**Hand-over note: kitchenware retailer, first visit**

They sell brushed-metal kettles and toasters, and want an electric citrus juicer with its own pouring jug to stand beside them. It is for families who press a few oranges at breakfast, usually with one hand free. They expect 200,000 a year at a lower-middle price, so cost matters a lot.

What they need:

- Halved fruit from 50 mm lemons to 90 mm oranges.
- It runs while fruit is pressed on it and stops when the fruit is lifted. Starting takes a push of 5 to 20 N.
- 50 to 100 rpm, in either direction, against 0.7 N m.
- People lean on it: 150 N, up to 15 degrees off the vertical. It must neither break nor tip.
- The jug holds 1 litre without overflowing, with the amount readable in millilitres and ounces. They would like to press that litre without stopping to pour.
- The jug comes off with a twist of less than 30 degrees, but jammed fruit must not unlock it.
- The user chooses the pulp, from bits under 1.5 mm to bits over 2.5 mm.
- Three minutes of pressing from cold.
- Juice never reaches live parts. What collects or strains juice comes off for washing without tools.

Limits:

- At most 250 mm high, for the shelf. Body at most 160 mm across, and 220 mm from spout to handle. At most 1 kg.
- 220 V, 50 Hz, at most 40 W. Sockets are two-pin without earth, and the plug is the flat CEE 7/16.
- At least 0.6 m of cord, which stows on the product.
- IEC 60335-1 and 60335-2-14, and the food-contact rules.

The maker moulds plastics and assembles small appliances. The assembly line does no soldering, and the tool room cannot sink gear teeth deeper than 8 mm.

# The design

### What a crooked press does

At 15 degrees, 150 N gives 145 N down and 150 × sin 15° = 39 N sideways. Through the fruit's middle, about 199 mm up, the push meets the table 199 × tan 15° = 53 mm from the axis. Six feet on a 62 mm radius put the nearest tipping edge at 62 × cos 30° + 5.05 = 58.7 mm. Four feet would give 49 mm and tip.

At the cone's tip, 223 mm up, the juicer's own 9 N helps to hold it down: 39 × 223 / (145 + 9) = 56 mm, and 57 mm on the side where the motor hangs. That is for a rigid juicer. The shaft's bend moves the tip by up to another 39 × 82² × (102 + 82) / (3 × 193,000 × 59.5) = 1.4 mm, and the tower's lean is still to be worked out. Feet on a 55 mm radius, with their edge at 52.7 mm, would tip there. The bottom's rim is therefore rounded by only 3 mm, so that the feet can stand close to it.

### Choices that set the layout

| Question | Chosen | Alternative | Why it loses |
|---|---|---|---|
| Motor | synchronous, 750 rpm | brushed, about 10,000 rpm | needs 100:1 even at 100 rpm: three stages, plus brush noise |
| Gearing | two stages, 11.8:1 | one stage, 7.5:1 for 100 rpm | 0.1 × 7.5 = 0.75 N m before losses, nothing in hand |
| Starting | only cones and shaft sink | the jug sinks too | a litre of juice adds 10 N, half the permitted push |
| Shaft through the jug | open tube above the liquid | rotating seal in the floor | drags, wears, then leaks over mains parts; the tube costs only about 85 ml |
| Press to the table | deep ribs in the bottom cover | steel plate, 130 × 1.5 mm | adds about 156 g and passes 1 kg |

### Slow turning from a flat motor

The motor hangs 36 mm off the axis, beside the stop and switch. Gears of 14/42 and 14/55 teeth give 750 / 11.8 = 64 rpm and 0.1 × 11.8 = 1.18 N m before losses. The motor starts either way, which the brief allows.

The output gear slides with the shaft. It has 3.5 mm of tooth in mesh at rest and 6.5 mm when pressed. No tooth face exceeds 8 mm.

The 5.9 mm shaft runs in a bronze bush at the top of a tall tower and in the gear plate, 102 mm apart. A side push at the cone's tip bends it most, at the bush: 39 N × 82 mm / 20.2 mm³ = 158 MPa, below the 205 MPa at which soft stainless 304 yields.

### A press that works the switch but does not load it

The shaft sinks 3 mm against a spring. With 1 mm wire, 12 mm mean diameter and three coils, the rate is 70,000 / (8 × 12³ × 3) = 1.7 N/mm, so the spring gives 6 N at rest and 11 N at the stop.

The shaft's 4 mm tip turns on a greased acetal pad, part of a lever with a thin bending hinge. The pad lands on a stop in the bottom cover and becomes the thrust bearing: 150 / 12.6 mm² = 12 MPa. A springy leaf beyond the pad works the microswitch. Its heel then meets the switch's case, and the leaf bends for the rest of the stroke.

A hollow block and four 1.4 mm beams carry the press to four of the feet. The output gear keeps 1.5 mm of room beyond the stroke for sag.

### Juice above, mains below

The jug is 112 mm high. At 103 mm only about 900 ml would fit under the strainer, and a litre would mean a stop to pour. Each millimetre adds 13.4 ml: 900 + 9 × 13.4 = 1,021 ml. The scales on its front run to 1,000 ml and 36 oz, with figures at every second tick, since bare ticks would have to be counted.

The jug's tube ends 104 mm above its seat. The notch in the jug's wall at the handle is lower, at 102.4 mm, so an overfilled jug spills there and not down the tube. The strainer's hub caps the tube, the cones cover the hub, and the spindle's skirt sheds drips outside the bearing.

With no earth, the base is double insulated. The housing's wall stands between the wiring and the steel band that matches the retailer's range, and laps 3.7 mm over the bottom cover's spigot.

### Cones, pulp and the jug's lock

A 54 mm cone serves lemons; a 74 mm cone snaps over it for oranges. Arms on the small cone sweep the strainer's floor. Strainer and shutter have the same skewed 3 mm slots. A turn of 6 degrees shifts them by 19 × 0.105 = 2 mm, for openings of 3, 2 or 1 mm at the slots' middle.

Two lugs turn 21 degrees under ledges on the base, where springy pawls click into them.

### Who makes what

At this volume moulds pay for nearly everything.

| Pieces | Material | Process | What it asks |
|---|---|---|---|
| Jug | SAN | moulded, three slides | even wall, handle as an open channel, windows over the lugs, figures sunk along the front slide's pull |
| Dust cover | SAN | straight-pull mould | drafted 2 mm shell |
| Strainer, shutter, both cones | PP | straight-pull moulds | slots along the pull, shallow snap beads |
| Housing | ABS V0 | moulded, two slides | drafted tower, grooves open sideways |
| Bottom cover | ABS V0 | straight-pull mould | cored stop block, a window at the hooks |
| Gear plate | PA6-GF30 V0 | moulded | gear centres in one mould half |
| Cord clamp | PA6 V0 | moulded | all in one half |
| Output gear, pinion | acetal | moulded | short faces; web and rim on the large gear |
| Compound gear | PA6 | moulded | both tooth sets in one half |
| Spindle, switch lever | acetal | moulded | hollow column; melt flow along the hinge |
| Band | stainless 430 | strip notched, rolled, seam welded | one thickness, seam at the notch |
| Drive shaft | stainless 304 | cold formed, knurls rolled | diameters that step down to both ends |
| Return spring | stainless 304 | coiled | closed ends |

Bought: motor with thermal cut-out and fuse, microswitch, cord with plug, grommet, 6 × 8 × 8 mm bush, 5 × 18 mm pin, M10 washer, six feet and twelve 2.9 × 13 mm screws. Leads have push-on terminals, so nothing is soldered.

### Order of assembly

1. Press the bush into the housing and the output gear on the shaft. Pass the shaft up the tower and press on the spindle.
2. Turn the housing over; add washer and spring.
3. Build motor, pinion, pin and compound gear on the gear plate, and screw it in. Glue on the band.
4. Fit switch, lever, grommet, cord and clamp to the bottom cover. Push the leads on the motor, close the base and add the feet.
5. Twist on the jug; add strainer with shutter, cones and dust cover.

### Verdicts

| Target | Verdict |
|---|---|
| 50 to 90 mm fruit | to be tested |
| Runs only while pressed, starts at 5 to 20 N | to be tested; estimate 13 N |
| 50 to 100 rpm | met, 64 |
| 0.7 N m | to be tested; rests on 0.1 N m at the motor, which the supplier must confirm |
| Bears 150 N | to be tested; estimated sag at the stop 0.4 mm |
| No tipping at 15° | not shown at the cone's tip: the push lands at 57 mm, inside the edge at 58.7 mm, but shaft and tower lean; if that takes the rest, feet and bottom cover must go further out |
| Jug holds 1 litre | met, 1.25 litres to overflow |
| A litre without pouring | met by calculation: about 1,020 ml fits under the strainer |
| Readable amount | met: ticks to 1,000 ml and 36 oz, figures to 1,000 ml and 32 oz |
| Twist under 30° | met, 21° |
| Jam does not unlock the jug | to be tested; estimated release 1.5 to 2 N m against 1.18 |
| Pulp choice | coarse met, 3 mm when open; fine missed at worst: 1 mm at a slot's middle and about 1.4 mm near one end, but 0.3 mm of play on the sleeve can make that 1.7 mm, so the sleeve must fit closer |
| Three minutes from cold | to be tested; there is no fan |
| Juice kept from live parts | to be tested |
| Washing without tools | met; spindle and tower are wiped |
| Size | met: 230 high (limit 250), 141 across (160), 196 mm spout to handle (220) |
| Mass | not settled, 0.97 kg of 1 kg: 0.94 kg without the cord, and 0.75 m of cord at about 35 g per metre adds 0.03 kg; the supplier must confirm the motor's assumed 240 g |
| Supply | met: 220 V, 50 Hz, 30 W (limit 40), no earth, CEE 7/16 |
| Cord | met: 0.75 m (at least 0.6), three turns under the base |
| Standards, food contact | to be tested |
| Price | not costed; parts, moulds and assembly must be priced before release |

Still open or accepted:

- The slowest switch closes only about half a millimetre before the stop. A smaller gap between leaf and button would close it sooner.
- A hard crooked press uses up most of the 2 to 3 mm under the sweeper arms. If they touch, they must be cut higher.
- The cones are not clipped in, and slide out if the jug is tipped well past level. The buyer must say whether they need a clip.
- Steep shut-offs in the strainer, large cone and bottom cover moulds need more upkeep.

The litre has only about 20 ml to spare and the tipping edge under 2 mm, so both must be tried on the first samples.

design.py (build123d, millimetres) builds the pieces and their assembly, and ends with product, the parts list, where each made piece names the folder of its shop programs. Its other words: bodies: what moves as one, the first standing still; joins: how the copies of a body hold; joints: a tree, each at 0 in the pose drawn; holds_by: the pair that keeps a setting, or hand, or load; loose: taken away before the rest moves; stops: copies that meet at the end of a range; couples: gears, screws, belts and cables; followers: pushed along until they touch; springs: their two ends; cables: drawn only; order: each copy with the way it comes from, and how far; show: about six seconds of the product at work; flexes: a piece that bends as the hinge; limbs: a latch, tab or flap that bends as part of its piece; carries: the load of its use; yearly: how many are made in a year; spec: the ratings, loads, sizes and flows of such a product. Part 1 of 2:

FILE: design.py
"""Electric citrus juicer, 220 V 30 W: press-to-start geared drive, 1 litre jug, pulp control, two cones."""
from math import acos, atan2, cos, degrees, pi, radians, sin, tan

from build123d import *


# Mouldings
DRAFT = 0.6
WALL, THIN = 2, 1.6
PLAY = 0.3
SCREW_D, SCREW_L = 2.9, 13  # thread-forming screws
PILOT_D, CLEAR_D, BOSS_D = 2.3, 3.2, 6.5

# The stack, from the floor up
BASE_R = 69.5
Z_UNDER, Z_BAND = 1.5, 13
BAND_H, BAND_T, BAND_GAP, BAND_PLAY = 36.3, 0.4, 0.1, 0.2
KEY_W, KEY_H, BAND_RIBS = 6, 4, 8  # the band is keyed at its seam, and centred on ribs between which an elastic glue beds it
LIP_H = 2.5
Z_JUG = Z_BAND + BAND_H + BAND_PLAY + LIP_H
JUG_H = 112
Z_RIM = Z_JUG + JUG_H
Z_SPINDLE, Z_CONE = 121.5, 148.5
STROKE, OVERRUN = 3, 1.5  # the cone's travel, and the room beyond it for sag and tolerances

# Bottom cover
EDGE_R, FLOOR_T = 3, 2.5  # a small rounding, so that the feet can stand far out
SEAT_R = BASE_R - BAND_T - 0.15  # the housing's wall behind the band
SPIGOT_R, SPIGOT_H, SPIGOT_T = 67.2, 4, 1.2  # that wall laps outside this spigot, and sheds drips outward
FEET, FOOT_R, FOOT_D, FOOT_H = 6, 62, 12, 2.5
POSTS, POST_R, POST_D, WELL_D, Z_BOSS, SEAT_T = 4, 57, 9.5, 6.4, 43.5, 2.5
BEAM_ANGLES, BEAM_T, BEAM_KNEE, BEAM_LOW = (30, 150, 210, 330), 1.4, 28, 16  # from the stop to four feet
CLIP_R, CLIP_DEPTH, LEAD_D = 56, 5, 1.9  # slots in the beams that hold the leads (cores of H03VV-F 2 x 0.5)
LOOP_R, LOOP_BEND, LOOP_END = 63, 6.5, 194  # the slack of the motor's leads
VENT_W = 2.5  # slots under the motor, and drains at the back
VENTS = [(20, 14, range(234, 307, 18)), (39, 10, range(256, 311, 9)), (55.5, 8, range(240, 259, 6)), (55.5, 8, range(282, 301, 6)),
         (55.5, 8, range(102, 121, 6))]  # radius, length, angles

# Cord store and inlet. The cord runs straight along x of CORD_FRAME; wound up, three turns lie side by side
Z_STAGE, SPOOL_R, CHANNEL_R = 10.5, 31, 47
CORD_D, CORD_MOUTH, CORD_SQUEEZE, CORD_BEND_R, CORD_TABS, CORD_TAB_W = 5, 4.4, 1.2, 12, 3, 10
CORD_AT, CORD_Y, GROOVE_W, GROOVE_TAB_X = 42, 16, 7, 53
GROMMET_X, GROMMET_D, GROMMET_RIM, GROMMET_LIP, HOOD_L, HOOD_W = 14, 7.5, 9.5, 1.5, 22, 10.4
CLAMP_X, CLAMP_SPAN, CLAMP_T, Z_CLAMP = 6, 14, 3, 14
Z_CORD = Z_CLAMP - GROMMET_RIM / 2

# Switch and lever
SWITCH_W, SWITCH_L, SWITCH_H, SWITCH_HOLES = 10.3, 27.8, 15.9, (22.2, 10.3)  # miniature (V size) microswitch
BUTTON_X, BUTTON_IN, BUTTON_H, BUTTON_TRAVEL = -18, 4.8, 2.8, 2.2  # it closes after 0.8 to 1.6
SPADE_L, SPADE_ZS = 9, (5, 12)  # 4.8 x 0.5 quick-connect tabs
HOOK_X, HOOK_W, BARB = -34, 5, 0.7
LEVER_W, LEVER_SCREW_X, PEG_X, PEG_D = 8, 54, 61, 2.5
HINGE_X, HINGE_L, HINGE_T = 40, 10, 1  # the lever bends here
PAD_L, PAD_T, TIP_D, STOP_D = 8, 3, 4, 9  # the shaft's flat tip turns on the greased pad, which lands level on the stop
LEAF_T, LEAF_GAP, HEEL_X, HEEL_H = 1.4, 1.2, -23.5, 0.8  # the leaf presses the button until its heel meets the switch's case, then gives
BLOCK_L, BLOCK_W, GUARD_X = 25.4, 10.6, HEEL_X - 3  # the hollow block under the stop, and the fence beyond the heel
Z_LEVER = Z_STAGE + SWITCH_H + BUTTON_H + LEAF_GAP
LEVER_SLOPE = STROKE / (HINGE_X + TIP_D / 2)
LEVER_T = PAD_T - PAD_L * LEVER_SLOPE
Z_SHAFT = Z_LEVER + PAD_T - (PAD_L - TIP_D) / 2 * LEVER_SLOPE
Z_STOP = Z_SHAFT - STROKE - PAD_T

# Drive. Teeth, gear pin, both bearings, washer and pad get a food-grade grease that ABS bears
PINION_TEETH, WHEEL_TEETH, OUTPUT_TEETH = 14, 42, 55  # 11.8 to 1: 750 rpm at the motor, 64 at the cone
FAST_M, SLOW_M, SHIFT, BACKLASH = 0.8, 1, 0.3, 0.15
FAST_A, SLOW_A = FAST_M * (PINION_TEETH + WHEEL_TEETH) / 2, SLOW_M * (PINION_TEETH + OUTPUT_TEETH) / 2
MOTOR_R, MOTOR_AT, MOTOR_D, MOTOR_H, MOTOR_PILOT_D = 36, 270, 56, 22, 14
EAR_R, EAR_AT, EAR_T, ROTOR_D, ROTOR_FLAT = 35, 155, 1.2, 4, 1.5
TERMINAL_AT, TERMINAL_R, TERMINAL_ZS = 172, MOTOR_D / 2 + 8, (-5.5, -12.5)
IDLER_AT = MOTOR_AT + degrees(acos((MOTOR_R**2 + SLOW_A**2 - FAST_A**2) / (2 * MOTOR_R * SLOW_A)))
Z_PLATE, PLATE_T = 38, 2.5
PLATE_SCREWS = [(-30, -47), (44, -12), (-12, 36)]
PLATE_PLAY, PLATE_CLEAR_D = 0.5, 3.4  # the gear pin locates the plate; its cups and screw holes take up the scatter
Z_FENCE = Z_PLATE - PLATE_T - 1
Z_PINION, PINION_H, KEEPER_D = Z_PLATE + 0.3, 7, 7.5
Z_IDLER, WHEEL_H, IDLER_PINION_H, WEB_T = Z_PLATE + 0.8, 5.5, 8, 2.2
PIN_D, PIN_L, Z_PIN, PIN_BOSS_D, PIN_GRIP = 5, 18, Z_PLATE - 1, 9, 0.05
Z_OUTPUT, OUTPUT_H, HUB_D, HUB_LOW, HUB_H = Z_IDLER + WHEEL_H + STROKE + OVERRUN, 7, 10.2, -1.5, 12.5
Z_WEB = Z_OUTPUT + 2.5
BUSH_BORE, BUSH_D, BUSH_L = 6, 8, 8  # a stock sintered bush; the running clearance comes off the shaft
SHAFT_D, SHAFT_L = BUSH_BORE - 0.1, 142
JOURNAL_D, GEAR_SEAT_D, TOP_SEAT_D, TOP_SEAT_L, GRIP = 4.8, 5.5, 5, 8, 0.08
WASHER_BORE, WASHER_D, WASHER_T = 10.5, 20, 2
SPRING_D, SPRING_WIRE, SPRING_COILS, SPRING_FREE = 13, 1, 3, 15
Z_WASHER = Z_WEB - WASHER_T  # between the spring, which stands still, and the turning gear
SPRING_L = Z_WASHER - Z_PLATE

# Housing and bayonet, heights from the jug's seat
DECK_R, DECK_H = 66.8, 5.5
TOWER_R, WAIST_R, TOWER_H, NECK_R, NECK_H = 13, 9.2, 67, 5.8, 93
FLARE_R, FLARE_SLOPE = 36, 25  # the cone that braces the tower against a sideways push
DECK_RIBS, DECK_RIB_T, DECK_RIB_LOW, DECK_RING_R = 12, 1.2, -5.5, SLOW_M * OUTPUT_TEETH / 2 + 2  # ribs under it, and a ring round the gear
LUG_AT, LUG_ARC, LUG_R, LUG_H, LOCK_TURN = 257, 19, 65.3, 3, 21
CLICK_AT, CLICK, CLICK_LEAD, CLICK_HOLD = 262, 0.75, 30, 62  # the bump's height, and its flanks for locking and for holding
PAWL_ROOT, PAWL_END, PAWL_R, PAWL_T, PAWL_SLIT, PAWL_LOW = 247, 264, 63.1, 2.95, 1.4, 1  # the springy part of the deck's edge
HOUSING_AT = (PAWL_ROOT + PAWL_END) / 2 - 270  # the housing's own y axis runs through both pawls

# Jug
JUG_TOP_R, JUG_WALL, JUG_FLOOR = 70.5, 2.4, 6
TUBE_R, TUBE_H = 17, 104  # its top stands above the full level
SPOUT_X, SPOUT_H = 81, 19
HANDLE_X, GRIP_X, HANDLE_W, HANDLE_LOW = 115, 98.5, 24, 3
OPENING_LOW, OPENING_HIGH, OPENING_LOW_R, OPENING_HIGH_R = 12.5, 100, 5, 10
HANDLE_TOP_R, HANDLE_TOP_ARC, HANDLE_LOW_R, HANDLE_LOW_ARC = 26, 57, 20, 55
TICK_ARC, TICK_H, TICK_DEPTH = 5, 0.6, 0.3
SCALES = [(271, 100, 10), (263, 118.3, 9)]  # where it starts, ml a tick, ticks: 100 ml and 4 oz
FIGURES = [(str(n), 9, n) for n in range(200, 1001, 200)] + [(f"{n:2}", -16, n * 29.57) for n in range(8, 33, 8)]  # text, where it starts, at how many ml
FIGURES += [("ml", 9, 1150), ("oz", -16, 1150)]
FIGURE_GRID, FIGURE_STEP = 1.2, 3.8
GLYPHS = {" ": "", "0": "0004242000", "1": "1014", "2": "042422020020", "3": "04242000 0222", "4": "040222 2420", "6": "240400202202",
          "8": "0004242000 0222", "m": "00022220 1012", "l": "1014", "o": "0002222000", "z": "02220020"}  # strokes through points (column, row)

# Strainer and pulp shutter, heights from the jug's rim
BOWL_CENTRE, BOWL_R, SIDE_SLOPE, FLOOR_SLOPE = (54, -6), 12.5, 15, 8
FLANGE_R, COLLAR_R, CHIMNEY_R, CHIMNEY_TOP = 69.5, 67.7, 22, -4.4
SHUTTER_TOP, RING_LOW, SLEEVE_LOW = -3.8, -26, -27.5
HUB_HOOKS, HUB_HOOK_W, HUB_HOOK_ROOT, HUB_HOOK_TIP = 3, 10, -12, -29.5
SLOTS, SLOT_RINGS, SLOT_L, SLOT_W, SLOT_LEAD = 18, (31, 40, 49), 11, 3, 19
PULP_TURN = 3  # each way: openings of 1, 2 and 3 mm
TAB_X, TAB_W, KNOB_X, KNOB_D, KNOB_TOP, ARM_W, ARM_T = 98, 36, 80, 6, 7.5, 7, 3.8
FINGER_X, FINGER_W, FINGER_ROOT, FINGER_END, SLIT = 84.4, 1.6, 12, 0.6, 1.2  # the strips beside the fingers carry the strainer when it is lifted by the tab
NOSE_X, BUMP_X, BUMP_FROM, BUMP_TO = 84.1, 83.15, 1.05, 3.45  # the knob's nose and the fingers' bumps have 45 degree flanks

# Spindle and cones; a dome is half an ellipse: (radius, height)
SKIRT_R, SKIRT_H, COLUMN_R, COLUMN_H = 13, 6.5, 8.5, 30.5
HEX_AF, HEX_H, HEX_PLAY = 10, 25.5, 0.2
CONE_WALL, CONE_RIM, CONE_RIBS = 1.8, 5, 8
LARGE_DOME, LARGE_RIBS, MIDDLE_RIBS, SHORT_RIBS = (33, 69), (37, 74.5), (37, 67.5), (36.5, 60)
SMALL_DOME, SMALL_RIBS = (26, 53), (27.3, 57.5)
BRIM_R, BRIM_Z, BEAD, TONGUE_W, TONGUE_L = 30, 7, 0.5, 6.5, 11
SWEEP_R, SWEEP_T, SWEEP_TOP, SWEEP_AT = 55, 4, 12, 90 / CONE_RIBS
SWEEP_GAPS = (2, 3)  # under an arm's root and tip at full stroke, with room for an askew press

# Dust cover
COVER_R, COVER_H, SHOULDER_H, SHOULDER_R, COVER_DOME, COVER_RIBS = 70, 64, 16, 15, (38, 50), 4


def polar(r, angle):
    return r * cos(radians(angle)), r * sin(radians(angle))


def lean(height, angle=DRAFT):
    return abs(height) * tan(radians(angle))


MOTOR_XY, IDLER_XY = polar(MOTOR_R, MOTOR_AT), polar(SLOW_A, IDLER_AT)
EARS = [tuple(Vector(MOTOR_XY) + polar(r, EAR_AT))[:2] for r in (EAR_R, -EAR_R)]
POST_XY = [polar(POST_R, (k + 0.5) * 360 / POSTS) for k in range(POSTS)]
FOOT_XY = [polar(FOOT_R, 90 + k * 360 / FEET) for k in range(FEET)]
CORD_FRAME = Rot(Z=CORD_AT) * Pos(0, CORD_Y)
CLAMP_XY = [tuple((CORD_FRAME * Pos(CLAMP_X, side * CLAMP_SPAN / 2)).position)[:2] for side in (-1, 1)]
TABS = [(Rot(Z=k * 360 / CORD_TABS) * Pos(SPOOL_R, 0), CHANNEL_R - SPOOL_R - CORD_MOUTH) for k in range(CORD_TABS)]  # root, length
TABS += [(CORD_FRAME * Location((GROOVE_TAB_X, -GROOVE_W / 2), 90), GROOVE_W - CORD_MOUTH)]
SWITCH_X = BUTTON_IN - SWITCH_L / 2  # its middle, from the button
STANDING = (Align.CENTER, Align.CENTER, Align.MIN)


def outline(*corners, plane=Plane.XZ):
    """A sketch through corners (u, v) or (u, v, radius)."""
    with BuildSketch() as sketch:
        with BuildLine():
            Polyline(*[c[:2] for c in corners], close=True)
        make_face()
        for u, v, radius in (c for c in corners if len(c) == 3):
            fillet(sketch.vertices().sort_by_distance((u, v, 0))[0], radius)
    return plane * sketch.sketch


def post(d, root, tip, draft=DRAFT):
    """A drafted boss or core pin along z, d across at its tip."""
    way = Plane((0, 0, root), z_dir=(0, 0, tip - root))
    return Solid.make_cone(d / 2 + lean(tip - root, draft), d / 2, abs(tip - root), way)


def rib(length, width, root, tip, draft=DRAFT):
    """A drafted rib or core blade along z, length by width at its tip."""
    more = 2 * lean(tip - root, draft)
    ends = [Wire.make_rect(length + m, width + m, Plane.XY.offset(z)) for m, z in ((more, root), (0, tip))]
    return Solid.make_loft(ends, ruled=True)


def sector(inner, outer, tip, root, start, end):
    """A part of a ring about z, between two angles; the radii hold at the height tip, and it is drafted from there."""
    more = lean(root - tip)
    section = Rot(Z=start) * outline((inner, tip), (outer, tip), (outer + more, root), (inner - more, root))
    return Solid.revolve(section.face(), end - start, Axis.Z)


def on_flare(r, foot):
    """A point (r, z) on a cone parallel to the tower's flare, which leaves the level at the height foot."""
    return r, foot + lean(FLARE_R - r, FLARE_SLOPE)


def dome(size, low, inset=0, plane=Plane.XZ):
    """The half section of an elliptical dome, from the height low up."""
    with BuildSketch(plane) as sketch:
        Ellipse(size[0] - inset, size[1] - inset)
        with Locations((0, low)):
            Rectangle(2 * size[0], 2 * size[1], align=Align.MIN, mode=Mode.INTERSECT)
    return sketch.sketch


def teeth(module, count, shift):
    """A 20 degree involute gear with round roots and a tooth on +x."""
    pitch, press = module * count / 2, radians(20)
    base, root = pitch * cos(press), pitch - module * (1.25 - shift)
    radii = [root + module * (0.25 + k * 0.4) for k in range(6)]  # up the flank, to the tip

    def half(r):
        roll = acos(min(base / r, 1))
        return degrees((pi / 2 + 2 * shift * tan(press) - BACKLASH / 2) / count + tan(press) - press - tan(roll) + roll)

    with BuildSketch() as sketch:
        with BuildLine():
            for at in (k * 360 / count for k in range(count)):
                up, down = ([polar(r, at + side * half(r)) for r in radii] for side in (-1, 1))
                Spline(*up)
                Line(up[-1], down[-1])
                Spline(*down)
                ThreePointArc(down[0], polar(root, at + 180 / count), polar(radii[0], at + 360 / count - half(radii[0])))
        make_face()
    return sketch.sketch


def bowl(inset):
    """The rounded corner (r, z, radius) of the strainer's bowl, inset from the shutter's outside."""
    radius = BOWL_R - inset
    r, z = polar(radius / cos(radians(90 - SIDE_SLOPE - FLOOR_SLOPE) / 2), (FLOOR_SLOPE - SIDE_SLOPE - 90) / 2)
    return BOWL_CENTRE[0] + r, BOWL_CENTRE[1] + z, radius


def on_floor(inset, r):
    return r, bowl(inset)[1] - lean(bowl(inset)[0] - r, FLOOR_SLOPE)


def on_side(inset, z):
    return bowl(inset)[0] + lean(z - bowl(inset)[1], SIDE_SLOPE), z


def slots(turn):
    """Rings of skewed slots: a turn of the shutter moves each one sideways by the same amount."""
    with BuildSketch(Plane.XY.offset(RING_LOW)) as sketch:
        for r in SLOT_RINGS:
            with PolarLocations(r, SLOTS, turn):
                SlotOverall(SLOT_L, SLOT_W, rotation=degrees(acos(SLOT_LEAD / r)))
    return sketch.sketch


def pillar(root, play=0.2):
    # A screw pillar, with a cup that locates on a boss of the housing
    return post(POST_D, root, Z_BOSS + 1.5) - post(BOSS_D + play, Z_BOSS + 1.5, Z_BOSS)


def well(mouth, hole=CLEAR_D):
    # The screw's way up a pillar
    return post(WELL_D, mouth, Z_BOSS - SEAT_T) + post(hole, Z_BOSS - SEAT_T, Z_BOSS)


def spool(inset, top, low):
    # What the cord is wound on, with a bay from which the cord comes out round a gentle bend
    with BuildSketch(Plane.XY.offset(top).rotated((0, 0, CORD_AT))) as sketch:
        with Locations(Rot(Z=45)):
            Circle(SPOOL_R - inset)
        with Locations((GROMMET_X + PLAY - inset, CORD_Y - HOOD_W / 2 + PLAY - inset)):
            Rectangle(SPOOL_R, SPOOL_R, align=Align.MIN, mode=Mode.SUBTRACT)
        fillet(sketch.vertices().sort_by(Axis.X)[-1], CORD_BEND_R - inset)
    return Solid.extrude_taper(sketch.sketch.face(), Vector(0, 0, low - top), DRAFT)


def hood(wall):
    # The room in front of the grommet, enlarged by wall
    return CORD_FRAME * Pos(GROMMET_X + HOOD_L / 2, 0) * rib(HOOD_L + 2 * wall, HOOD_W + 2 * wall, Z_UNDER, Z_CLAMP - WALL + wall)


def groove(wall):
    # The cord's way out, enlarged by wall
    return CORD_FRAME * Pos(GROOVE_TAB_X + 2, 0) * rib(BASE_R - CHANNEL_R + 6, GROOVE_W + 2 * wall, Z_UNDER, Z_STAGE - WALL + wall)


def grommet_seat():
    # A notch in the hood's end wall, and a window for the grommet's lip
    half, low = GROMMET_D / 2, Z_CORD - GROMMET_D / 2
    notch = outline((-half, low, half - 0.1), (half, low, half - 0.1), (half + 0.1, Z_CLAMP), (-half - 0.1, Z_CLAMP), plane=Plane.YZ.offset(GROMMET_X + 1))
    window = Pos(GROMMET_X + GROMMET_LIP / 2, 0) * rib(GROMMET_LIP + 0.4, GROMMET_RIM + 0.4, Z_CLAMP, Z_CLAMP - WALL - 0.2)
    return CORD_FRAME * (Solid.extrude(notch.face(), Vector(-2 * WALL, 0, 0)) + window)


def tab_windows():
    # The openings over the cord tabs
    return [root * Pos(length / 2 - 0.2, 0) * rib(length + 0.8, CORD_TAB_W + 0.4, Z_STAGE, Z_UNDER + THIN) for root, length in TABS]


def switch_window():
    # The room between the switch's hooks, open below
    return Pos(HOOK_X, 0) * rib(HOOK_W + 0.4, SWITCH_W + 0.2, Z_STAGE - WALL, Z_STAGE + SWITCH_H + PLAY)


def beam():
    # A deep rib that leads the press from the stop to a foot, fences the lever off from the leads, and holds these in a slot
    floor, roof, root, end = Z_UNDER + FLOOR_T - 1, Z_STAGE - 1, BLOCK_W + 0.2, SPIGOT_R - 0.5
    with BuildPart() as blade:
        revolve(outline((root - 2, floor), (SPOOL_R - 1, floor), (SPOOL_R - 1, roof), (CHANNEL_R + 1, roof), (CHANNEL_R + 1, floor), (end, floor), (end, Z_BAND),
                        (CLIP_R - 2, BEAM_LOW), (BEAM_KNEE, Z_FENCE), (root + 0.2, Z_FENCE), (root, Z_STOP - 2), (root - 2, Z_STOP - 2)), Axis.Z)
        with Locations((BASE_R / 2, 0)):
            add(rib(BASE_R - 1, BEAM_T, Z_UNDER, Z_FENCE + 1), mode=Mode.INTERSECT)
        with Locations((CLIP_R, 0)):
            add(rib(LEAD_D, 2 * WALL, BEAM_LOW + 1, BEAM_LOW - CLIP_DEPTH), mode=Mode.SUBTRACT)
    return blade.part

def make_bottom_cover():
    floor, ceiling, top, inner = Z_UNDER + FLOOR_T, Z_STAGE - WALL, Z_BAND + SPIGOT_H, SPIGOT_R - SPIGOT_T
    switch_top, barb, cradle = Z_STAGE + SWITCH_H, SWITCH_W / 2 - BARB, Z_STAGE + 2.5
    with BuildPart() as cover:
        add(groove(WALL))
        revolve(outline((0, Z_UNDER + 1), (BASE_R - 1, Z_UNDER + 1, EDGE_R - 1), (BASE_R - 1, top), (0, top)), Axis.Z, mode=Mode.INTERSECT)
        revolve(outline((0, Z_UNDER), (BASE_R - 0.1, Z_UNDER, EDGE_R), (BASE_R, Z_BAND), (SPIGOT_R + 0.05, Z_BAND), (SPIGOT_R, top, 0.5), (inner, top),
                        (inner - 0.15, floor, EDGE_R - FLOOR_T), (CHANNEL_R + WALL + 0.2, floor, 1), (CHANNEL_R + WALL, Z_STAGE, 1), (0, Z_STAGE)), Axis.Z)
        # Cord channel round a hollow spool, with its inlet, outlet and tabs
        add(spool(WALL, Z_STAGE, floor), mode=Mode.SUBTRACT)
        add(hood(WALL))
        with BuildPart(mode=Mode.SUBTRACT):
            revolve(outline((0, Z_UNDER), (CHANNEL_R + 0.2, Z_UNDER), (CHANNEL_R, ceiling, 1), (0, ceiling)), Axis.Z)
            add(spool(0, ceiling, Z_UNDER), mode=Mode.SUBTRACT)
            add([hood(0), groove(0)])
        add([root * Pos(length / 2 - 0.5, 0) * rib(length + 1, CORD_TAB_W, Z_UNDER + THIN, Z_UNDER) for root, length in TABS])
        add([grommet_seat(), *tab_windows()], mode=Mode.SUBTRACT)
        with BuildSketch(Plane.XY.offset(Z_UNDER)):
            for r, length, angles in VENTS:
                with PolarLocations(r, len(angles), angles.start, len(angles) * angles.step):
                    SlotOverall(length, VENT_W)
        extrude(amount=Z_STAGE - Z_UNDER, mode=Mode.SUBTRACT)
        # Stop under the shaft, on a hollow block and four beams; a wall behind it closes their fence
        add([rib(BLOCK_L, BLOCK_W, floor, Z_STOP - 1.2), post(STOP_D, Z_STOP - 1.2, Z_STOP), *[Rot(Z=angle) * beam() for angle in BEAM_ANGLES]])
        with Locations((0, BLOCK_W / 2)):
            add(rib(2 * BLOCK_W - 2, BEAM_T, floor, Z_FENCE))
        add(rib(BLOCK_L - 2 * THIN, BLOCK_W - 2 * THIN, Z_UNDER, Z_STOP - 1.2 - WALL), mode=Mode.SUBTRACT)
        # Switch cradle and its two hooks
        with Locations((BUTTON_X, 0)):
            add(rib(BEAM_T, 2 * lean(BUTTON_X, BEAM_ANGLES[0]), floor, cradle))
        with Locations((BUTTON_X + SWITCH_X, 0)):
            add(rib(SWITCH_L, SWITCH_W + 0.4, cradle, Z_STAGE), mode=Mode.SUBTRACT)
            with Locations((-SWITCH_L / 2 - 1.3, 0)):
                add(rib(WALL, SWITCH_W, Z_STAGE, cradle))
        with Locations((HOOK_X, 0)):
            add(rib(HOOK_W, SWITCH_W + 2 * THIN, Z_STAGE, switch_top + 3))
        lead_in = [(barb, switch_top), (barb, switch_top + 0.9), (barb + 1.2, switch_top + 3)]
        extrude(outline(*lead_in, *[(-y, z) for y, z in lead_in[::-1]], plane=Plane.YZ.offset(HOOK_X)), HOOK_W, both=True, mode=Mode.SUBTRACT)
        add(switch_window(), mode=Mode.SUBTRACT)
        # Lever seat with its peg, and the cord clamp's bosses and saddle
        with Locations(((LEVER_SCREW_X + PEG_X) / 2, 0)):
            add(rib(PEG_X - LEVER_SCREW_X, THIN, floor - 1, Z_LEVER - 1))
        with Locations((PEG_X, 0)):
            add(post(PEG_D + 1, floor - 1, Z_LEVER))
            add(post(PEG_D, Z_LEVER, Z_LEVER + LEVER_T))
        with Locations(CORD_FRAME * Pos(CLAMP_X, 0)):
            add(rib(WALL, CLAMP_SPAN, floor, Z_CORD - CORD_D / 2))
        for spots, height, head in (([(LEVER_SCREW_X, 0)], Z_LEVER, LEVER_T), (CLAMP_XY, Z_CLAMP, CLAMP_T)):
            with Locations(*spots):
                add(post(BOSS_D, floor, height))
                add(post(PILOT_D - 0.1, height, height + head - SCREW_L - 0.6), mode=Mode.SUBTRACT)
        with Locations((LEVER_SCREW_X, 0)):
            add(post(BOSS_D / 2, Z_UNDER, Z_LEVER - SCREW_L), mode=Mode.SUBTRACT)
        with Locations(*POST_XY):
            add(pillar(floor - 1))
            add(well(Z_UNDER), mode=Mode.SUBTRACT)
        with Locations(*FOOT_XY):
            add(post(FOOT_D + 0.4, Z_UNDER, FOOT_H), mode=Mode.SUBTRACT)
    return cover.part


def click(play):
    """The pawl's bump seen from above, or with play the lug's notch."""
    crest, depth = LUG_R + CLICK + play, CLICK + 1
    hold, lead = -1.2 - play / 2, -0.4 + play
    return outline((crest - depth, hold - lean(depth, 90 - CLICK_HOLD)), (crest, hold, 0.3), (crest, lead, 0.5), (crest - depth, lead + lean(depth, 90 - CLICK_LEAD)), plane=Plane.XY)


def deck_ribs(over_idler):
    # They keep the tower upright under an askew press, and step round the gears
    with BuildPart() as web:
        with PolarLocations((TOWER_R + BASE_R) / 2 - 1, DECK_RIBS, 180 / DECK_RIBS):
            add(rib(BASE_R - TOWER_R, DECK_RIB_T, 3 * DECK_H, DECK_RIB_LOW))
        add(post(2 * DECK_RING_R, DECK_RIB_LOW, Z_OUTPUT + OUTPUT_H + 1 - Z_JUG), mode=Mode.SUBTRACT)
        add(sector(DECK_RING_R, DECK_RING_R + DECK_RIB_T, DECK_RIB_LOW, 2 * DECK_H, 0, 360))
        with Locations(IDLER_XY):
            add(post(SLOW_M * PINION_TEETH + 5, DECK_RIB_LOW, over_idler + 0.5), mode=Mode.SUBTRACT)
    return web.part


def make_housing():
    under, low, stop = DECK_H - WALL, Z_BAND + PLAY - Z_JUG, Z_WEB + WEB_T - Z_JUG
    groove_r, boss_end, keeper_end = LUG_R - PLAY, Z_BOSS - Z_JUG, Z_PINION + PINION_H + 0.7 - Z_JUG
    seat, seat_end, crest = (BUSH_D - GRIP) / 2, NECK_H - BUSH_L, BASE_R - BAND_T - 0.02
    pin_boss_end, entry = Z_IDLER + WHEEL_H + IDLER_PINION_H + PLAY - Z_JUG, LUG_AT + LOCK_TURN
    with BuildPart() as housing:
        revolve(outline((0, low), (SEAT_R - 0.45, low), (SEAT_R, -LIP_H), (BASE_R, -LIP_H), (BASE_R, 0, 0.5), (DECK_R, 0), (DECK_R - 0.1, DECK_H, 0.5),
                        (FLARE_R, DECK_H, 4), (*on_flare(TOWER_R - 0.3, DECK_H), 2), (WAIST_R, TOWER_H, 2), (NECK_R, TOWER_H + 4, 2),
                        (NECK_R - 0.25, NECK_H, 0.3), (0, NECK_H)), Axis.Z)
        # Crush ribs with a lead-in, which centre the band, and its key
        with BuildPart():
            with PolarLocations(crest - 0.7, BAND_RIBS):
                add(Rot(Z=45) * rib(1, 1, -LIP_H, low))
            revolve(outline((0, -LIP_H), (crest, -LIP_H), (crest, low + 4), (SEAT_R - 0.6, low + 1), (0, low + 1)), Axis.Z, mode=Mode.INTERSECT)
        with PolarLocations(0, 1, -HOUSING_AT):
            with Locations((0, BASE_R - 0.7)):
                add(rib(KEY_W - 0.3, 1.1, -LIP_H, 0.2 - LIP_H - KEY_H))
            # Inside: the bush's seat, the ring that stops the shaft's rise, screw bosses, the gear pin's seat and a keeper over the pinion
            with BuildPart(mode=Mode.PRIVATE) as room:
                revolve(outline((0, NECK_H), (seat + 0.3, NECK_H), (seat, NECK_H - 0.6), (seat, seat_end), (NECK_R - 2.3, seat_end), (NECK_R - 2.15, TOWER_H + 3),
                                (WAIST_R - WALL, TOWER_H - 1), (TOWER_R - 2.4, DECK_H + 10), (TOWER_R - WALL, stop), (TOWER_R - 0.4, stop),
                                (*on_flare(TOWER_R - 0.2, under - 0.2), 0.5), (FLARE_R - 0.4, under, 4), (groove_r - THIN, under, 0.8),
                                (groove_r - THIN + 0.1, -WALL), (SEAT_R - 2.2, -WALL, 0.8), (SPIGOT_R + 0.2, low), (0, low)), Axis.Z)
                add(deck_ribs(pin_boss_end), mode=Mode.SUBTRACT)
                for spots, d, end in ((POST_XY + PLATE_SCREWS, BOSS_D, boss_end), ([IDLER_XY], PIN_BOSS_D, pin_boss_end), ([MOTOR_XY], KEEPER_D, keeper_end)):
                    with Locations(*spots):
                        add(post(d, 2 * DECK_H, end), mode=Mode.SUBTRACT)
                with PolarLocations(0, 2):  # the closed wall behind each pawl
                    add(sector(PAWL_R - PAWL_SLIT - THIN, groove_r, -WALL, DECK_H, PAWL_ROOT - 1.5, PAWL_END + 2.5), mode=Mode.SUBTRACT)
            add(room.part, mode=Mode.SUBTRACT)
            with Locations(*POST_XY, *PLATE_SCREWS):
                add(post(PILOT_D - 0.1, boss_end, under), mode=Mode.SUBTRACT)
            with Locations(IDLER_XY):
                add(post(PIN_D + 0.1, pin_boss_end, Z_PIN + PIN_L + 0.5 - Z_JUG), mode=Mode.SUBTRACT)
            with Locations(MOTOR_XY):
                add(post(ROTOR_D + 0.5, keeper_end, under), mode=Mode.SUBTRACT)
        # Bayonet: a gap to enter by, a groove under a ledge, and a pawl that stops the lug and clicks into its notch
        with PolarLocations(0, 2, -HOUSING_AT):
            add([sector(groove_r, BASE_R, 0, DECK_H, entry - 0.5, entry + LUG_ARC + 0.3), sector(groove_r, BASE_R, 0, LUG_H + PLAY, PAWL_END, entry),
                 sector(groove_r, BASE_R, 0, DECK_H, LUG_AT - 0.18, PAWL_END + 1), sector(PAWL_R + PAWL_T, BASE_R, 0, DECK_H, PAWL_ROOT, LUG_AT - 3)], mode=Mode.SUBTRACT)
            add(Rot(Z=CLICK_AT) * Solid.extrude_taper(click(0).face(), Vector(0, 0, DECK_H), DRAFT))
            add([sector(PAWL_R - PAWL_SLIT, PAWL_R, 0, DECK_H, PAWL_ROOT, PAWL_END + 1), sector(PAWL_R - 0.5, BASE_R, 0, DECK_H, PAWL_END, PAWL_END + 1),
                 sector(PAWL_R - 0.5, BASE_R, 0, PAWL_LOW, PAWL_ROOT, PAWL_END + 0.5)], mode=Mode.SUBTRACT)
    return housing.part


def make_band():
    with BuildPart() as band:
        with BuildSketch():
            Circle(BASE_R)
            Circle(BASE_R - BAND_T, mode=Mode.SUBTRACT)
            with Locations((0, BASE_R)):
                Rectangle(BAND_GAP, 4 * BAND_T, mode=Mode.SUBTRACT)  # welded seam at the back
        extrude(amount=BAND_H)
        with Locations((0, BASE_R, BAND_H)):
            Box(KEY_W, 4 * BAND_T, 2 * KEY_H, mode=Mode.SUBTRACT)  # notch for the housing's key
    return band.part


def spout(inset):
    """The beak: a rounded V that slides down into the jug's wall."""
    vee = outline((-SPOUT_X - 2 + inset, 0, 5), (-SPOUT_X + 18 + inset, -20), (-SPOUT_X + 18 + inset, 20), plane=Plane.XY.offset(JUG_H))
    return Solid.extrude(vee.face(), Vector(SPOUT_X - JUG_TOP_R, 0, -SPOUT_H) * 1.4)


def channel(inset):
    """The handle's U section where it leaves the top of the jug."""
    half, low, high = HANDLE_W / 2 - inset, OPENING_HIGH + inset, OPENING_HIGH + 28
    side = [(half, low + lean(half, 1.5), 5 - inset), (half + lean(high - low, 1), high)]
    return outline((0, low), *side, *[(-c[0], *c[1:]) for c in side[::-1]], plane=Plane.YZ.offset(LUG_R))


def lug_window():
    # The skirt is open over each lug, so that a side slide can form the lug's top and its lead-in
    left, right = polar(BASE_R, LUG_AT)[0], polar(BASE_R, LUG_AT + LUG_ARC)[0] + 0.2
    low, high = LUG_H - 0.15, JUG_FLOOR + 0.25
    window = outline((left, low - 0.6), (left + 6, low), (right, low), (right, high), (left, high), plane=Plane.XZ.offset(JUG_TOP_R))
    return Solid.extrude_taper(window.face(), Vector(0, 8, 0), 1.5)


def level(ml):
    """How high above the jug's seat so much juice stands."""
    area = pi * (((BASE_R + JUG_TOP_R) / 2 - JUG_WALL) ** 2 - TUBE_R**2)
    flare = pi * lean(FLARE_R - TUBE_R, FLARE_SLOPE) * (FLARE_R - TUBE_R) * (FLARE_R + 2 * TUBE_R) / 3
    return JUG_FLOOR + JUG_WALL + (1000 * ml + flare) / area


def writing(text, x, ml):
    """Core blades for figures on the jug's front, drafted along the slide's pull."""
    strokes = []
    for k, glyph in enumerate(text):
        for chain in GLYPHS[glyph].split():
            points = [(x + k * FIGURE_STEP + int(u) * FIGURE_GRID, level(ml) + (int(v) - 2) * FIGURE_GRID) for u, v in zip(chain[::2], chain[1::2])]
            for (u, v), (to_u, to_v) in zip(points, points[1:]):
                length, turn = ((to_u - u) ** 2 + (to_v - v) ** 2) ** 0.5, degrees(atan2(to_v - v, to_u - u))
                blade = rib(length + TICK_H, TICK_H, JUG_TOP_R + 1, BASE_R - 8)
                strokes.append(Rot(X=90) * Pos((u + to_u) / 2, (v + to_v) / 2) * Rot(Z=turn) * blade)
    return strokes


def make_jug():
    inner, top = BASE_R - JUG_WALL, JUG_FLOOR + JUG_WALL
    with BuildPart() as handle:  # a channel that opens away from the fingers
        with BuildLine(Plane.XZ) as opening:
            FilletPolyline((LUG_R, OPENING_HIGH), (GRIP_X, OPENING_HIGH), (GRIP_X, OPENING_LOW), (LUG_R, OPENING_LOW), radius=(OPENING_HIGH_R, OPENING_LOW_R))
        sweep(channel(0) - channel(JUG_WALL), opening.wire())
        with BuildSketch(Plane.XZ) as side:
            with BuildLine():
                upper = JernArc((HANDLE_X - polar(HANDLE_TOP_R, HANDLE_TOP_ARC)[1], JUG_H), (1, 0), HANDLE_TOP_R, -HANDLE_TOP_ARC)
                lower = JernArc((HANDLE_X - polar(HANDLE_LOW_R, HANDLE_LOW_ARC)[1], HANDLE_LOW), (1, 0), HANDLE_LOW_R, HANDLE_LOW_ARC)
                Polyline(upper @ 0, (0, JUG_H), (0, HANDLE_LOW), lower @ 0)
                Line(upper @ 1, lower @ 1)
            make_face()
            fillet(side.vertices().sort_by(Axis.X)[-2:], 4)
        extrude(amount=HANDLE_W, both=True, mode=Mode.INTERSECT)
        fillet(handle.faces().filter_by(Axis.X).sort_by(Axis.X)[-2:].edges().filter_by(Axis.Z), 0.9)
    with BuildPart() as lug:  # with a lead-in and a notch for the pawl's bump
        add(sector(LUG_R, inner + 1, LUG_H + 1, 0, 0, LUG_ARC))
        extrude(outline((LUG_R - 1, -1), (LUG_R + 0.8, -1), (LUG_R - 0.1, 3), plane=Plane.XY), JUG_FLOOR, dir=(0, 0, 1), mode=Mode.SUBTRACT)
        extrude(Rot(Z=CLICK_AT - LUG_AT) * click(0.1), JUG_FLOOR, dir=(0, 0, 1), mode=Mode.SUBTRACT)
    with BuildPart() as figures:  # sunk as deep as the ticks
        add([stroke for mark in FIGURES for stroke in writing(*mark)])
        revolve(outline((0, 0), (BASE_R - TICK_DEPTH, 0), (JUG_TOP_R - TICK_DEPTH, JUG_H), (0, JUG_H)), Axis.Z, mode=Mode.SUBTRACT)
    with BuildPart() as jug:
        revolve(outline((0, 0), (BASE_R, 0), (JUG_TOP_R, JUG_H), (0, JUG_H)), Axis.Z)
        add([spout(0), handle.part])
        tube_top = TUBE_R - lean(TUBE_H - top)
        revolve(outline((0, JUG_H), (JUG_TOP_R - JUG_WALL, JUG_H), (inner + 0.1, top, 1.5), (FLARE_R + 0.5, top, 3), (*on_flare(TUBE_R, top + 0.25), 2),
                        (tube_top, TUBE_H), (tube_top - WALL, TUBE_H), (*on_flare(TUBE_R - WALL, JUG_FLOOR), 3), (FLARE_R, JUG_FLOOR, 5),
                        (inner - 0.1, JUG_FLOOR, 0.4), (inner, 0), (0, 0)), Axis.Z, mode=Mode.SUBTRACT)
        add(spout(JUG_WALL + 0.8), mode=Mode.SUBTRACT)
        extrude(channel(JUG_WALL), JUG_TOP_R - LUG_R + 1, dir=(1, 0, 0), mode=Mode.SUBTRACT)  # notch for the pulp lever
        with PolarLocations(0, 2, LUG_AT):
            add(lug.part)
        with PolarLocations(0, 2):
            add(lug_window(), mode=Mode.SUBTRACT)
        # Millilitre and ounce scales
        add(figures.part, mode=Mode.SUBTRACT)
        for start, ml, count in SCALES:
            heights = [level(ml * (k + 1)) for k in range(count)]
            with BuildSketch(Plane.XZ.rotated((0, 0, start))):
                with Locations(*[(BASE_R + (JUG_TOP_R - BASE_R) * z / JUG_H, z) for z in heights]):
                    Rectangle(2 * TICK_DEPTH, TICK_H)
            revolve(axis=Axis.Z, revolution_arc=TICK_ARC, mode=Mode.SUBTRACT)
    return jug.part


def hook_window():
    # The opening in the strainer's floor over a barb, whose 45 degree back lets the shutter be pulled off for washing
    inner, outer, top = CHIMNEY_R + 0.15, CHIMNEY_R + 1.4, on_floor(3 * THIN, CHIMNEY_R)[1]
    with BuildPart() as window:
        revolve(outline((inner, RING_LOW), (outer, RING_LOW - (outer - inner)), (outer + 0.1, top), (inner - 0.1, top)), Axis.Z)
        with Locations((CHIMNEY_R, 0)):
            add(rib(CHIMNEY_R, HUB_HOOK_W + SLIT, top, HUB_HOOK_TIP), mode=Mode.INTERSECT)
    return window.part


def hook_slits():
    # They free a hook far up the hub, so that it springs easily
    return [Pos(CHIMNEY_R - 1, side * (HUB_HOOK_W + SLIT) / 2) * rib(5, SLIT, HUB_HOOK_TIP - 1, HUB_HOOK_ROOT) for side in (-1, 1)]

def make_strainer():
    outer, inner = THIN + PLAY, 2 * THIN + PLAY
    bore, step, barb, gap_x = CHIMNEY_R - THIN, SHUTTER_TOP + 0.4, CHIMNEY_R + PLAY + BARB, BUMP_X - 1
    finger = [(BUMP_X + BUMP_FROM - FINGER_END, FINGER_END), (BUMP_X, BUMP_FROM), (BUMP_X, BUMP_TO), (FINGER_X, BUMP_TO + FINGER_X - BUMP_X),
              (FINGER_X, FINGER_ROOT), (FINGER_X + FINGER_W, FINGER_ROOT), (FINGER_X + FINGER_W, FINGER_END)]
    with BuildPart() as hook:  # the shutter snaps on three of these, and turns on the sleeve between them
        revolve(outline(on_floor(outer + 0.5, bore + 0.4), on_floor(outer + 0.5, barb), (barb, RING_LOW - 1.4), (CHIMNEY_R - 0.1, HUB_HOOK_TIP), (bore + 0.5, HUB_HOOK_TIP)), Axis.Z)
        with Locations((CHIMNEY_R, 0)):
            add(rib(CHIMNEY_R, HUB_HOOK_W + 0.4, CHIMNEY_TOP, HUB_HOOK_TIP), mode=Mode.INTERSECT)
    with BuildPart() as strainer:
        with BuildSketch():
            add(outline((0, -TAB_W / 2), (TAB_X, -TAB_W / 2, 10), (TAB_X, TAB_W / 2, 10), (0, TAB_W / 2), plane=Plane.XY))
            Circle(COLLAR_R + 0.5, mode=Mode.SUBTRACT)
            # The knob's slot, and two springy fingers whose bumps hold three settings
            with BuildLine(mode=Mode.PRIVATE) as track:
                CenterArc((0, 0), KNOB_X, -PULP_TURN, 2 * PULP_TURN)
            SlotArc(track.wire(), KNOB_D + 0.2, mode=Mode.SUBTRACT)
            with Locations((gap_x, -FINGER_ROOT)):
                Rectangle(FINGER_X + FINGER_W + SLIT - gap_x, 2 * FINGER_ROOT, align=Align.MIN, mode=Mode.SUBTRACT)
            for side in (-1, 1):
                add(outline(*[(x, side * y) for x, y in finger], plane=Plane.XY))
        extrude(amount=WALL)
        with Locations(((COLLAR_R + gap_x) / 2 - 0.5, 0)), GridLocations(0, HANDLE_W - 2 * JUG_WALL - THIN - PLAY, 1, 2):
            add(rib(gap_x - COLLAR_R + 0.8, THIN, 0, -3))  # keys in the handle
        with Locations((-COLLAR_R - 0.5, 0)):
            add(rib(2, 3, 0, -2.5))  # key in the spout
        revolve(outline((COLUMN_R + 1.5, CHIMNEY_TOP), (CHIMNEY_R - 0.3, CHIMNEY_TOP, 3), on_floor(inner, CHIMNEY_R), bowl(inner), on_side(inner, step + 1),
                        (COLLAR_R - THIN - 0.3, 0), (COLLAR_R - THIN - 0.2, 2 * WALL), (COLLAR_R - 0.2, 2 * WALL, 0.6), (COLLAR_R - 0.1, WALL), (FLANGE_R, WALL), (FLANGE_R, 0),
                        (COLLAR_R + 0.1, 0), (COLLAR_R, step), on_side(outer, step), bowl(outer), on_floor(outer, CHIMNEY_R),
                        (CHIMNEY_R - 0.1, SLEEVE_LOW, 0.6), (bore + 0.1, SLEEVE_LOW), (bore - 0.3, CHIMNEY_TOP - THIN, 1.4), (COLUMN_R + 1.5, CHIMNEY_TOP - THIN)), Axis.Z)
        extrude(slots(0), -RING_LOW / 2, mode=Mode.SUBTRACT)
        with PolarLocations(0, HUB_HOOKS):
            add(hook.part)
            add([hook_window(), *hook_slits()], mode=Mode.SUBTRACT)
    return strainer.part


def make_pulp_shutter():
    bore = CHIMNEY_R + PLAY
    with BuildPart() as shutter:
        with BuildSketch(Plane.XY.offset(SHUTTER_TOP)):
            SlotCenterPoint((KNOB_X / 2, 0), (NOSE_X - ARM_W / 2, 0), ARM_W)
        extrude(amount=-ARM_T, taper=1)
        revolve(outline((0, RING_LOW), (bore + WALL, RING_LOW, 0.6), on_floor(0, bore + WALL + 0.1), bowl(0), on_side(0, SHUTTER_TOP), (0, SHUTTER_TOP)), Axis.Z)
        revolve(outline((0, RING_LOW), (bore, RING_LOW), on_floor(THIN, bore + 0.1), bowl(THIN), on_side(THIN, SHUTTER_TOP), (0, SHUTTER_TOP)), Axis.Z, mode=Mode.SUBTRACT)
        extrude(slots(PULP_TURN), -RING_LOW / 2, mode=Mode.SUBTRACT)
        nose = outline((NOSE_X - 2.2, -2.2), (NOSE_X, 0, 0.4), (NOSE_X - 2.2, 2.2), (KNOB_X, 0), plane=Plane.XY.offset(SHUTTER_TOP))
        extrude(nose, WALL - SHUTTER_TOP, dir=(0, 0, 1), taper=DRAFT)
        with Locations((KNOB_X, 0)):
            add(post(KNOB_D - 0.15, SHUTTER_TOP, KNOB_TOP))
            fillet(shutter.edges().group_by(Axis.Z)[-1], KNOB_D / 2 - 0.3)
            add(post(KNOB_D / 2, SHUTTER_TOP - ARM_T, KNOB_TOP - WALL), mode=Mode.SUBTRACT)
    return shutter.part


def ribs(count, start, width, size, low):
    """Reaming ribs: drafted blades, trimmed to a dome."""
    with BuildPart() as blades:
        with PolarLocations(0, count // 2, start, 180):
            add(rib(2 * size[0] + 2, width, low, size[1] + 1))
        revolve(dome(size, low), Axis.Z, mode=Mode.INTERSECT)
    return blades.part


def rim_cuts():
    # Two notches by which the sweeper arms drive the large cone, and the slits that free its two snap tongues
    notch = Pos(LARGE_DOME[0] - 1, 0) * rib(6, SWEEP_T + PLAY, CONE_RIM - 1, SWEEP_TOP + 0.5)
    slits = [Pos(side * (TONGUE_W + SLIT) / 2, LARGE_DOME[0] - 1.5) * rib(SLIT, 6, CONE_RIM - 1, BRIM_Z + TONGUE_L) for side in (-1, 1)]
    return [Rot(Z=SWEEP_AT + side) * cut for cut in (notch, *slits) for side in (0, 180)]


def make_large_cone():
    hollow, bead = LARGE_DOME[0] - CONE_WALL, BRIM_R + PLAY
    with BuildPart() as cone:
        revolve(dome(LARGE_DOME, CONE_RIM), Axis.Z)
        add(ribs(CONE_RIBS // 2, 0, 1.8, LARGE_RIBS, CONE_RIM))
        add(ribs(CONE_RIBS // 2, 360 / CONE_RIBS, THIN, MIDDLE_RIBS, CONE_RIM))
        add(ribs(CONE_RIBS, 180 / CONE_RIBS, 1.2, SHORT_RIBS, CONE_RIM))
        # Hollow, with a snap bead, and ribs that stand on the small cone's brim outside its ribs: it turns freely until its notches drop on the arms
        with BuildPart(mode=Mode.SUBTRACT):
            revolve(dome(LARGE_DOME, 0, CONE_WALL), Axis.Z)
            with PolarLocations(hollow, CONE_RIBS, 3 * SWEEP_AT):
                add(rib(2 * (hollow - SMALL_RIBS[0]), 1.2, LARGE_DOME[1] / 1.5, BRIM_Z + WALL), mode=Mode.SUBTRACT)
        revolve(outline((hollow + 0.5, CONE_RIM), (hollow - 0.1, CONE_RIM), (bead, BRIM_Z - 0.9), (bead, BRIM_Z - 0.6), (hollow + 0.5, BRIM_Z + 0.8)), Axis.Z)
        add(rim_cuts(), mode=Mode.SUBTRACT)
    return cone.part


def hexagon(across, root, tip):
    """A drafted hexagon along z, so far across flats at its root."""
    with BuildPart() as bar:
        with BuildSketch(Plane.XY.offset(root)):
            RegularPolygon(across / 2, 6, major_radius=False)
        extrude(amount=tip - root, taper=DRAFT)
    return bar.part


def make_small_cone():
    seat, half = Z_SPINDLE + COLUMN_H - Z_CONE, SWEEP_T / 2
    over = [(r, on_floor(2 * THIN + PLAY, r)[1] + Z_RIM - Z_CONE + STROKE + gap) for r, gap in zip((SMALL_DOME[0] - 3, SWEEP_R), SWEEP_GAPS)]
    with BuildPart() as cone:
        blade = outline((half - 0.1, 0), (half, BRIM_Z), (half - 0.1, SWEEP_TOP, 0.8), (0.1 - half, SWEEP_TOP, 0.8), (-half, BRIM_Z), (0.1 - half, 0), plane=Plane.YZ)
        extrude(blade, SWEEP_R + 1, both=True)
        revolve(outline(*over, (SWEEP_R, SWEEP_TOP + 1), (over[0][0], SWEEP_TOP + 1)), Axis.Z, mode=Mode.INTERSECT)
        revolve(dome(SMALL_DOME, BRIM_Z), Axis.Z)
        add(ribs(CONE_RIBS, 0, 1.2, SMALL_RIBS, BRIM_Z))
        revolve(outline((0, BRIM_Z), (BRIM_R, BRIM_Z), (BRIM_R, BRIM_Z + WALL, 0.6), (0, BRIM_Z + WALL)), Axis.Z)
        lobe = outline((0, BRIM_Z), (BRIM_R + PLAY + BEAD, BRIM_Z), (BRIM_R + PLAY + BEAD, BRIM_Z + WALL, 1), (0, BRIM_Z + WALL))
        for start in (85, 265):  # only these two lobes catch the large cone's bead, on its tongues
            revolve(Rot(Z=start) * lobe, Axis.Z, 10)
        revolve(dome(SMALL_DOME, 0, CONE_WALL), Axis.Z, mode=Mode.SUBTRACT)
        with BuildPart():  # the socket reaches through the strainer's hole, so that the cones stay in when pouring
            add(post(HEX_AF + 5, SMALL_DOME[1], seat))
            revolve(dome(SMALL_DOME, 0, CONE_WALL / 2), Axis.Z, mode=Mode.INTERSECT)
        add(hexagon(HEX_AF + HEX_PLAY, seat, SMALL_DOME[1] - 3.5), mode=Mode.SUBTRACT)
    return cone.part


def make_spindle():
    floor, ceiling = Z_SHAFT + SHAFT_L - Z_SPINDLE, COLUMN_H - 2
    body, bore, step = SHAFT_D / 2, (TOP_SEAT_D - GRIP) / 2, floor - TOP_SEAT_L + 0.3
    with BuildPart() as spindle:
        revolve(outline((0, 0), (SKIRT_R, 0), (SKIRT_R, 0.5), (COLUMN_R, SKIRT_H + 0.5, 3), (COLUMN_R - lean(COLUMN_H - SKIRT_H), COLUMN_H, 0.5), (0, COLUMN_H)), Axis.Z)
        add(hexagon(HEX_AF, COLUMN_H, COLUMN_H + HEX_H))
        chamfer(spindle.faces().sort_by(Axis.Z)[-1].edges(), 0.8)
        revolve(outline((0, 0), (SKIRT_R - WALL, 0), (COLUMN_R - WALL, SKIRT_H - 0.3, 3), (COLUMN_R - WALL - lean(ceiling - SKIRT_H), ceiling, 0.8),
                        (body + lean(step - ceiling), ceiling), (body, step - 1.3), (bore, step), (bore, floor), (0, floor)), Axis.Z, mode=Mode.SUBTRACT)
    return spindle.part


def cover_section(inset):
    """The half section of the dust cover, inset from its outside."""
    with BuildSketch(Plane.XZ) as sketch:
        with Locations((0, COVER_H - COVER_DOME[1])):
            add(dome(COVER_DOME, -2, inset, Plane.XY))
        add(outline((0, 0), (COVER_R - inset, 0), (COVER_R - inset - 0.4, SHOULDER_H - inset, SHOULDER_R - inset), (0, SHOULDER_H + 1 - inset), plane=Plane.XY))
        fillet(sketch.vertices().sort_by_distance((COVER_DOME[0], SHOULDER_H, 0))[0], 3 + inset)
    return sketch.sketch


def make_dust_cover():
    with BuildPart() as cover:
        revolve(cover_section(0), Axis.Z)
        with BuildPart(mode=Mode.SUBTRACT):
            revolve(cover_section(WALL), Axis.Z)
            with PolarLocations(COVER_R, COVER_RIBS, 180 / COVER_RIBS):
                add(rib(17, 1.2, SHOULDER_H, WALL + 0.5), mode=Mode.SUBTRACT)
    return cover.part


def make_gear_plate():
    with BuildPart() as plate:
        with BuildSketch():
            add(outline(PLATE_SCREWS[0], EARS[1], (27, -36), *PLATE_SCREWS[1:], (GUARD_X, 14), EARS[0], (-26, -37), plane=Plane.XY))
            offset(amount=5)
            with Locations(MOTOR_XY):
                Circle(MOTOR_PILOT_D / 2 + 0.1, mode=Mode.SUBTRACT)
        extrude(amount=-PLATE_T)
        add(post(HUB_D, 0, 4))
        Cylinder(JOURNAL_D / 2 + 0.1, 12, mode=Mode.SUBTRACT)
        with Locations((GUARD_X, 0)):  # closes the fence round the lever, over the switch
            add(rib(BEAM_T, 2 * lean(GUARD_X, BEAM_ANGLES[0]) - 4.5, -PLATE_T, Z_STAGE + SWITCH_H + 0.8 - Z_PLATE))
        with Locations(IDLER_XY):
            add(post(PIN_BOSS_D, 0, Z_IDLER + WHEEL_H - WEB_T - Z_PLATE))
            with Locations((0, 0, Z_PIN - Z_PLATE)):
                Cylinder((PIN_D - PIN_GRIP) / 2, PIN_L, align=STANDING, mode=Mode.SUBTRACT)
        with Locations(*EARS):
            add(post(BOSS_D, 0, SCREW_L - PLATE_T))
            add(post(PILOT_D - 0.1, -PLATE_T, SCREW_L - PLATE_T), mode=Mode.SUBTRACT)
        with Locations(*[(*xy, -Z_PLATE) for xy in PLATE_SCREWS]):
            add(pillar(Z_PLATE, PLATE_PLAY))
            add(well(Z_PLATE - PLATE_T, PLATE_CLEAR_D), mode=Mode.SUBTRACT)
    return plate.part


def flatted(d, flat):
    with BuildSketch() as sketch:
        Circle(d / 2)
        split(bisect_by=Plane.YZ.offset(flat), keep=Keep.BOTTOM)
    return sketch.sketch


def make_pinion():
    with BuildPart() as pinion:
        extrude(teeth(FAST_M, PINION_TEETH, SHIFT) - flatted(ROTOR_D - GRIP, ROTOR_FLAT - GRIP / 2), PINION_H, dir=(0, 0, 1))
    return pinion.part


def make_compound_gear():
    with BuildPart() as gear:
        extrude(teeth(FAST_M, WHEEL_TEETH, -SHIFT), WHEEL_H, dir=(0, 0, 1))
        extrude(Pos(Z=WHEEL_H) * teeth(SLOW_M, PINION_TEETH, SHIFT), IDLER_PINION_H, dir=(0, 0, 1))
        add(post(FAST_M * (WHEEL_TEETH - 9), 0, WHEEL_H - WEB_T, 2), mode=Mode.SUBTRACT)
        Cylinder(PIN_D / 2 + 0.1, 2 * PIN_L, mode=Mode.SUBTRACT)
    return gear.part


def make_output_gear():
    rim, web = SLOW_M * (OUTPUT_TEETH - 8) / 2, Z_WEB - Z_OUTPUT
    with BuildPart() as gear:
        extrude(teeth(SLOW_M, OUTPUT_TEETH, -SHIFT), OUTPUT_H, dir=(0, 0, 1))
        add([post(2 * rim, 0, web, 2), post(2 * rim, OUTPUT_H, web + WEB_T, 2)], mode=Mode.SUBTRACT)
        add([post(HUB_D, web, HUB_LOW), post(HUB_D, web, HUB_H)])
        Cylinder((GEAR_SEAT_D - GRIP) / 2, 2 * HUB_H, mode=Mode.SUBTRACT)
    return gear.part


def shaft_outline():
    """(r, z) from the tip up. Both seats are knurled."""
    seat, shoulder, top = Z_OUTPUT + HUB_LOW - Z_SHAFT, Z_OUTPUT + HUB_H - Z_SHAFT, SHAFT_L - TOP_SEAT_L
    return [(0, 0), (TIP_D / 2, 0), (JOURNAL_D / 2, 0.6), (JOURNAL_D / 2, seat - 1), (GEAR_SEAT_D / 2, seat), (GEAR_SEAT_D / 2, shoulder),
            (SHAFT_D / 2, shoulder + 0.5), (SHAFT_D / 2, top - 1.3), (TOP_SEAT_D / 2, top), (TOP_SEAT_D / 2, SHAFT_L - 0.8), (TOP_SEAT_D / 2 - 0.4, SHAFT_L), (0, SHAFT_L)]


def make_drive_shaft():
    with BuildPart() as shaft:
        revolve(outline(*shaft_outline()), Axis.Z)
    return shaft.part
